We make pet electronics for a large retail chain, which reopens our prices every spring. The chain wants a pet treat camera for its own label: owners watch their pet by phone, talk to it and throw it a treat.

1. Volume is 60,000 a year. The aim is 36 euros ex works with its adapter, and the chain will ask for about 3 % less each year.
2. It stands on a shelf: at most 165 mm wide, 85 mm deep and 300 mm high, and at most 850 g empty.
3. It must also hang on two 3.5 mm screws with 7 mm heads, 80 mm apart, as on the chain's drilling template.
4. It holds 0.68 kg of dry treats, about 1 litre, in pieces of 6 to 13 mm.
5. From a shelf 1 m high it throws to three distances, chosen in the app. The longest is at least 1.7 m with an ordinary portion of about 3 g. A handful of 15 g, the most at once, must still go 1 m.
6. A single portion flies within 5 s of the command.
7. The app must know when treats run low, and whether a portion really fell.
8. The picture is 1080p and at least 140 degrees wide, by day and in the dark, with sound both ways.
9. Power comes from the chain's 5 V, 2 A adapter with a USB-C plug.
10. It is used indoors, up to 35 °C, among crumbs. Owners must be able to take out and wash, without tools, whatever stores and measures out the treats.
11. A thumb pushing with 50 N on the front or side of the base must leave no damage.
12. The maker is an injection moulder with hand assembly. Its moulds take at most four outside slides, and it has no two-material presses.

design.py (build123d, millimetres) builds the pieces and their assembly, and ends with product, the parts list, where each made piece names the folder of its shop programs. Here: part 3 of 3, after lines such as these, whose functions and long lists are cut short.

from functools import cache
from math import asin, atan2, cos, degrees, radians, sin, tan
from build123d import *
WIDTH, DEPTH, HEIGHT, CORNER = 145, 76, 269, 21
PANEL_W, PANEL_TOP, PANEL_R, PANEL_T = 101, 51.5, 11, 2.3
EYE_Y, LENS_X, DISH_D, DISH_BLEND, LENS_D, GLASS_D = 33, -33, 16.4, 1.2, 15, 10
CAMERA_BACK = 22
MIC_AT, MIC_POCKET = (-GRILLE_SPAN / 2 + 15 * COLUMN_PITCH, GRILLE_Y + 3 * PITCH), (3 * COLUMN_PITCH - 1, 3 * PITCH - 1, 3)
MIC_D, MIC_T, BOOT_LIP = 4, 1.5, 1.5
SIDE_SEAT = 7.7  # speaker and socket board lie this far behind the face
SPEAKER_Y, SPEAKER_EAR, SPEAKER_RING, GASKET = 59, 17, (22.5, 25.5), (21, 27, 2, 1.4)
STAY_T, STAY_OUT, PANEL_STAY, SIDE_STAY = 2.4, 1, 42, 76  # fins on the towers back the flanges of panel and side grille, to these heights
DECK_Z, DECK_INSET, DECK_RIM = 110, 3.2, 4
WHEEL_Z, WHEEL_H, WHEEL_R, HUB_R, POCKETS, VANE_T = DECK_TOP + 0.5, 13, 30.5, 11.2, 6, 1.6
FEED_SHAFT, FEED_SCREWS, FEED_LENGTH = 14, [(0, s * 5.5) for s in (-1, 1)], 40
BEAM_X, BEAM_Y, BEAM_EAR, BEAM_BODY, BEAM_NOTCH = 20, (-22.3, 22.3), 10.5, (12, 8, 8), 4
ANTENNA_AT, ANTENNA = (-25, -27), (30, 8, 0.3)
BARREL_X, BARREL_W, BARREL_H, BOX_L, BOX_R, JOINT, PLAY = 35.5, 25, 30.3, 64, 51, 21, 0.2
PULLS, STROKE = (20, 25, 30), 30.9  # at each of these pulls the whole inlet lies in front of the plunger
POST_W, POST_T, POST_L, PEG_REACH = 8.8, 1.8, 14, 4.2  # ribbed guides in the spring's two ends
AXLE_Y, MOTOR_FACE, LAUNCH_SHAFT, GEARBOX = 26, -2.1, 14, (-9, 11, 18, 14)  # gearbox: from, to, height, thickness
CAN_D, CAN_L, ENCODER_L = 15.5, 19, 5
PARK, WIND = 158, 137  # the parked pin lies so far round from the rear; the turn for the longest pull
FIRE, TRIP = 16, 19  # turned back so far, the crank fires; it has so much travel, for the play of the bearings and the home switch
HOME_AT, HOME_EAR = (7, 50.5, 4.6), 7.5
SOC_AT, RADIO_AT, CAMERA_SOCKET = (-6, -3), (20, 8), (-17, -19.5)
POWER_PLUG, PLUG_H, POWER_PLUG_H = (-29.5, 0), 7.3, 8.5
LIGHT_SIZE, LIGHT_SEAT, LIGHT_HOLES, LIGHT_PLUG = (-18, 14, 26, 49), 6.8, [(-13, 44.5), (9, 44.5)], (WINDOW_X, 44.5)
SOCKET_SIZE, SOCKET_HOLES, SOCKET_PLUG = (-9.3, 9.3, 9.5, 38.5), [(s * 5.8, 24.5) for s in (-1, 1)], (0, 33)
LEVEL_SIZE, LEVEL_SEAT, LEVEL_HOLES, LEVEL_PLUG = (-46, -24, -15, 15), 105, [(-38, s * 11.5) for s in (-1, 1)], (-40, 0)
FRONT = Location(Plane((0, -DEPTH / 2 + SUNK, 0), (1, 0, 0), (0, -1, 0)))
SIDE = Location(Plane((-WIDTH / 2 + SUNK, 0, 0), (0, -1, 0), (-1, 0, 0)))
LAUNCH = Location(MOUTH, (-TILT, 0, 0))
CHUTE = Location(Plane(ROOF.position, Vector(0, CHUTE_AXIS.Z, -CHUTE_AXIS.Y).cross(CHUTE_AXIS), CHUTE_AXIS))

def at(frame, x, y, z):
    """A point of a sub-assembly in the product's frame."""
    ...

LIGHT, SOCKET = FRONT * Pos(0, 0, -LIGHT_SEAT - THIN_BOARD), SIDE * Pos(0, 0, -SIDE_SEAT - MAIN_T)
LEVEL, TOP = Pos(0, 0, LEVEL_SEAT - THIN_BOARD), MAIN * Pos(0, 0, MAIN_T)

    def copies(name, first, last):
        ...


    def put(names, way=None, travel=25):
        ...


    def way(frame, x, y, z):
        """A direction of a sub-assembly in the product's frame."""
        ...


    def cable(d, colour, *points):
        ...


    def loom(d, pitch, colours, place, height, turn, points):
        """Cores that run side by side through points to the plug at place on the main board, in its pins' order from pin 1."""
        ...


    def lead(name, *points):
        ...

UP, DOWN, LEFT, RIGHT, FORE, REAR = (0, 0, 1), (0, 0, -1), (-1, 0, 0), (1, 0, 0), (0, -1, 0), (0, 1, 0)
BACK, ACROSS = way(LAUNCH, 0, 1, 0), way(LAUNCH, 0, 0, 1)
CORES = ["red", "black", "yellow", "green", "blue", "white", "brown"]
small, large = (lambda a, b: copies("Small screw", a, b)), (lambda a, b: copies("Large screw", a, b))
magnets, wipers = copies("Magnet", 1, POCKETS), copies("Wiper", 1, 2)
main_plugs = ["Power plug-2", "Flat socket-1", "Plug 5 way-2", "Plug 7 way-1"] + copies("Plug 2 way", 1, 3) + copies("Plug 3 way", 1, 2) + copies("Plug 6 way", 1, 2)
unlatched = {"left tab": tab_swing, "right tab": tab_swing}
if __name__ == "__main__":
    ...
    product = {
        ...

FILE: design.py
        # Supply: 5 V, 2 A from the adapter, through the USB socket and a 2 A resettable fuse on the socket board, by the power cable (24 AWG) to the main board.
        #   5 V feeds the motor bridge (1.2 A a motor), the amplifier (0.3 A) and the night light (0.13 A).
        #   3.3 V, 2 A from the main board's step-down converter feeds the processor's pins, flash, radio, camera, encoders and sensors.
        #   0.9 V, 2 A (converter) and 1.8 V, 0.6 A (regulator), both from 3.3 V, feed the processor's core and memory.
        #   2.8 V, 0.3 A from a low-noise regulator on 5 V feeds the microphone and its preamplifier.
        # Feed motor and launch motor (0.6 A and 0.8 A stalled): one half of the TB6612 each; a 6-way cable carries the winding and the encoder.
        # Home switch, drop emitter, drop receiver, level board (with the index sensor), light board, microphone: a cable each, to inputs and outputs of the processor.
        # Speaker: PAM8302 amplifier. Camera and its infrared filter: flat cable. Antenna: coaxial lead. Set-up button: the power cable's third core.
        # There is no stop button and no brake: the processor stops both motors by the bridge's standby pin when an encoder shows a stall.
        # The sear holds the cocked spring. The home switch sees the sear fired, and so homes the crank; the index sensor homes the wheel.
        "cables": [
            *loom(1.3, 2, CORES[:3], POWER_PLUG, POWER_PLUG_H, 90, [(at(SOCKET, *SOCKET_PLUG, -POWER_PLUG_H), RIGHT), ((-42, 0, 47), UP), ((-43, 1, 62), UP)]),
            *lead("speaker", (at(SIDE, 0, SPEAKER_Y + 10, -SIDE_SEAT - 4.5), (1, 0, 1)), ((-49, 4, 80), (0.3, 0.5, 1))),
            *lead("microphone", (at(FRONT, *MIC_AT, -PANEL_T - BOOT_LIP - MIC_T), REAR), ((-20, -22, 12), LEFT), ((-33, -8, 16), (-0.5, 0.8, 0.8)),
                  ((-47, 4, 40), UP), ((-47, 6, 55), UP)),
            # An arch turns the light board's row of cores over, so that pin 1 meets pin 1
            *lead("light", (at(LIGHT, LIGHT_PLUG[0], LIGHT_PLUG[1] + 5.1, -1.9), UP), ((-2, -28, 63), UP), ((-9.5, -28, 70.5), LEFT),
                  ((-17, -28, 63), DOWN), ((-17, -20.5, 55.5), REAR)),
            *lead("launch", (at(LAUNCH, -9, AXLE_Y + GEARBOX[1] + CAN_L + 1, JOINT + 7), way(LAUNCH, 0, -0.2, 1)), ((-8, 20, 47.8), FORE), ((-5, 10, 50.5), (0, -1, 0.8))),
            *lead("home", (at(LAUNCH, HOME_AT[0] - 4, HOME_AT[1], HOME_AT[2] + 10), ACROSS), (at(LAUNCH, 3.5, 51, BARREL_H), way(LAUNCH, 0, -0.3, 1)),
                  ((5, 12, 49.2), (0, -1, 0.2))),
            *lead("feed", ((0, -8, DECK_Z - FEED_LENGTH + ENCODER_L / 2), FORE), ((-6, -20, 82), (-0.5, 0, 1)), ((-18, -8, 94), (-0.4, 1, 0.2))),
            *lead("level", (at(LEVEL, *LEVEL_PLUG, -PLUG_H), DOWN), ((-38, -8, 86), FORE), ((-33, -17, 91), UP), ((-31, -6, 96), REAR)),
            *lead("emitter", ((BEAM_X - BEAM_BODY[0] / 2, BEAM_Y[0], DECK_Z - 5), LEFT), ((-12, -8, 100), REAR)),
            *lead("receiver", ((BEAM_X, BEAM_Y[1] - 2, DECK_Z - BEAM_BODY[2]), DOWN), ((14, 13, 86), (-0.3, -0.4, -1)), ((14, 8, 75), DOWN)),
            cable(0.3, "white", (at(FRONT, LENS_X, EYE_Y, -CAMERA_BACK), REAR), ((LENS_X, 0, 44), (0, 0.5, 1)), (at(TOP, *CAMERA_SOCKET, 6), REAR)),
            cable(1.1, "black", ((ANTENNA_AT[0] + 10, ANTENNA_AT[1], DECK_Z - 0.9), REAR), ((-16, -5, 104), (0, 1, -0.5)), ((-9, 12, 90), (1, 0.6, -0.3)),
                  (at(TOP, RADIO_AT[0] - 6, RADIO_AT[1] + 4, 4), RIGHT)),
        ],
        "order": [
            put("Frame-1"),
            {"group": "front", "steps": [
                put("Front panel-1"),
                put(["Round window-1", "Status window-1", "Daylight window-1", "Lens ring-1", "Microphone boot-1"], REAR),
                put("Microphone-1", REAR),
                {"group": "light", "steps": [put("Light board-1"), put("Side plug-1", REAR)]},
                put("@light", REAR),
                put(["Camera-1", "Lens glass-1"], REAR, 30),
                put(small(1, 4), REAR)]},
            put("@front", UP, 110),
            put(small(14, 15), UP, 60),
            {"group": "side", "steps": [
                put("Side grille-1"),
                put("Button-1", RIGHT),
                {"group": "socket", "steps": [put("Socket board-1"), put(["Switch-1", "Switch stem-1"], LEFT), put("USB socket-1", LEFT), put("Power plug-1", RIGHT)]},
                put("@socket", RIGHT, 30),
                {"group": "speaker", "steps": [put("Speaker-1"), put("Speaker gasket-1", LEFT)]},
                put("@speaker", RIGHT),
                put(small(5, 8), RIGHT)]},
            put("@side", LEFT, 30),
            put(small(16, 17), UP, 90),
            {"group": "launcher", "steps": [
                put("Launcher tray-1"),
                put("Home switch-1", ACROSS),
                put(small(13, 13), ACROSS, 35),
                {"group": "plunger", "steps": [put("Plunger-1"), put("Spring-1", BACK, 30)]},
                {"put": ["@plunger"], "path": [way(LAUNCH, 0, -PEG_REACH - 0.3, 0), way(LAUNCH, 0, 0, 35)]},  # it is slid back until the spring sits on its peg
                put("Sear-1", ACROSS),
                put("Sear spring-1", ACROSS),
                {"group": "drive", "steps": [put("Crank-1"), put(["Launch motor-1", "Launch motor shaft-1"], LEFT)]},
                put("@drive", ACROSS, 35),
                {"group": "cover", "steps": [put("Launcher cover-1"), put("Bumper-1", way(LAUNCH, 0, 0, -1))]},
                put("@cover", ACROSS, 30),
                put(large(1, 4), ACROSS, 35)]},
            {"put": ["@launcher"], "path": [way(LAUNCH, 0, 0, 35), (0, 0, 75)]},
            put(large(5, 7), UP, 100),
            {"group": "main", "steps": [
                put("Heat spreader-1"),
                put(copies("Standoff", 1, 4), REAR),
                put("Thermal pad-1", FORE),
                {"group": "board", "steps": [put("Main board-1"), put(main_plugs, FORE)]},
                put("@board", FORE, 30),
                put(copies("Board screw", 1, 4), FORE)]},
            put("@main", UP, 100),
            put(large(8, 9), UP, 105),
            {"group": "feeder", "steps": [
                put("Deck-1"),
                put(["Feed motor-1", "Feed motor shaft-1"], DOWN),
                put(copies("Motor screw", 1, 2), UP, 30),
                put(["Level window-1", "Antenna-1"], DOWN, 30),
                put(["Drop emitter-1", "Drop receiver-1"], DOWN),
                {"group": "level", "steps": [put("Level board-1"), put("Plug 5 way-1", DOWN)]},
                put("@level", DOWN),
                put(small(9, 12), DOWN)]},
            put("Chute-1", way(CHUTE, 0, 0, 1), 15),
            put("@feeder", UP, 70),
            put("Shell-1", UP, 135),
            put(copies("Long screw", 1, 4), UP, 40),
            put("Bottom plate-1", DOWN),
            put(large(10, 13), DOWN),
            put("Foot pad-1", DOWN),
            {"group": "wheel", "steps": [put("Wheel driver-1"), put("Feed wheel-1", UP), put(magnets, DOWN)]},  # they leave the mould as one
            put("@wheel", UP, 30),
            {"group": "gate", "steps": [put("Gate-1"), put(wipers, DOWN, 30)]},
            put("@gate", UP, 40),
            put("Hopper-1", UP, 40),
            {"group": "lid", "steps": [put("Lid-1"), put("Lid seal-1", DOWN)]},
            put("@lid", UP),
        ],
        "show": [
            {"move": {"cock": WIND}, "seconds": 1.8, "steady": True},
            {"move": {"cock": 0, "feed": 360 / POCKETS}, "seconds": 1.8, "steady": True},  # the sear holds the plunger while a portion drops
            {"move": {"cock": -FIRE}, "seconds": 0.3},
            {"move": {"plunger": 0}, "seconds": 0.1},  # the shot
            {"move": {"cock": -TRIP}, "seconds": 0.1},  # on to the home switch
            {"move": {"cock": 0}, "seconds": 0.3},
            {"move": unlatched, "seconds": 0.3},
            {"move": {"hopper": 45}, "seconds": 0.7},
            {"move": {"feed": 240}, "seconds": 1.5, "steady": True},
            {"move": {"hopper": 0}, "seconds": 0.7},
            {"move": {"left tab": 0, "right tab": 0}, "seconds": 0.2},
        ],
        "carries": [{"on": ["Hopper-1"], "newtons": 6.7}],  # 0.68 kg of treats
        "spec": {
            "size": [WIDTH, DEPTH, HEIGHT],
            "grams": 750,
            "volts": 5,
            "watts": 10,
            "loads": [{"joint": "feed", "newton_metres": 0.4}, {"joint": "cock", "newton_metres": 0.5},  # a jam stalls the motor
                      {"on": "Side grille-1", "newtons": 50, "way": RIGHT, "at": at(SIDE, 0, SIDE_STAY, 0)},  # a thumb
                      {"on": "Front panel-1", "newtons": 50, "way": REAR, "at": at(FRONT, LENS_X, PANEL_STAY + 3, 0)}],
            "work": [{"drive": "cock", "by": "motor", "out": "plunger", "travel": PULLS[-1], "rated": 250}],
        },
    }
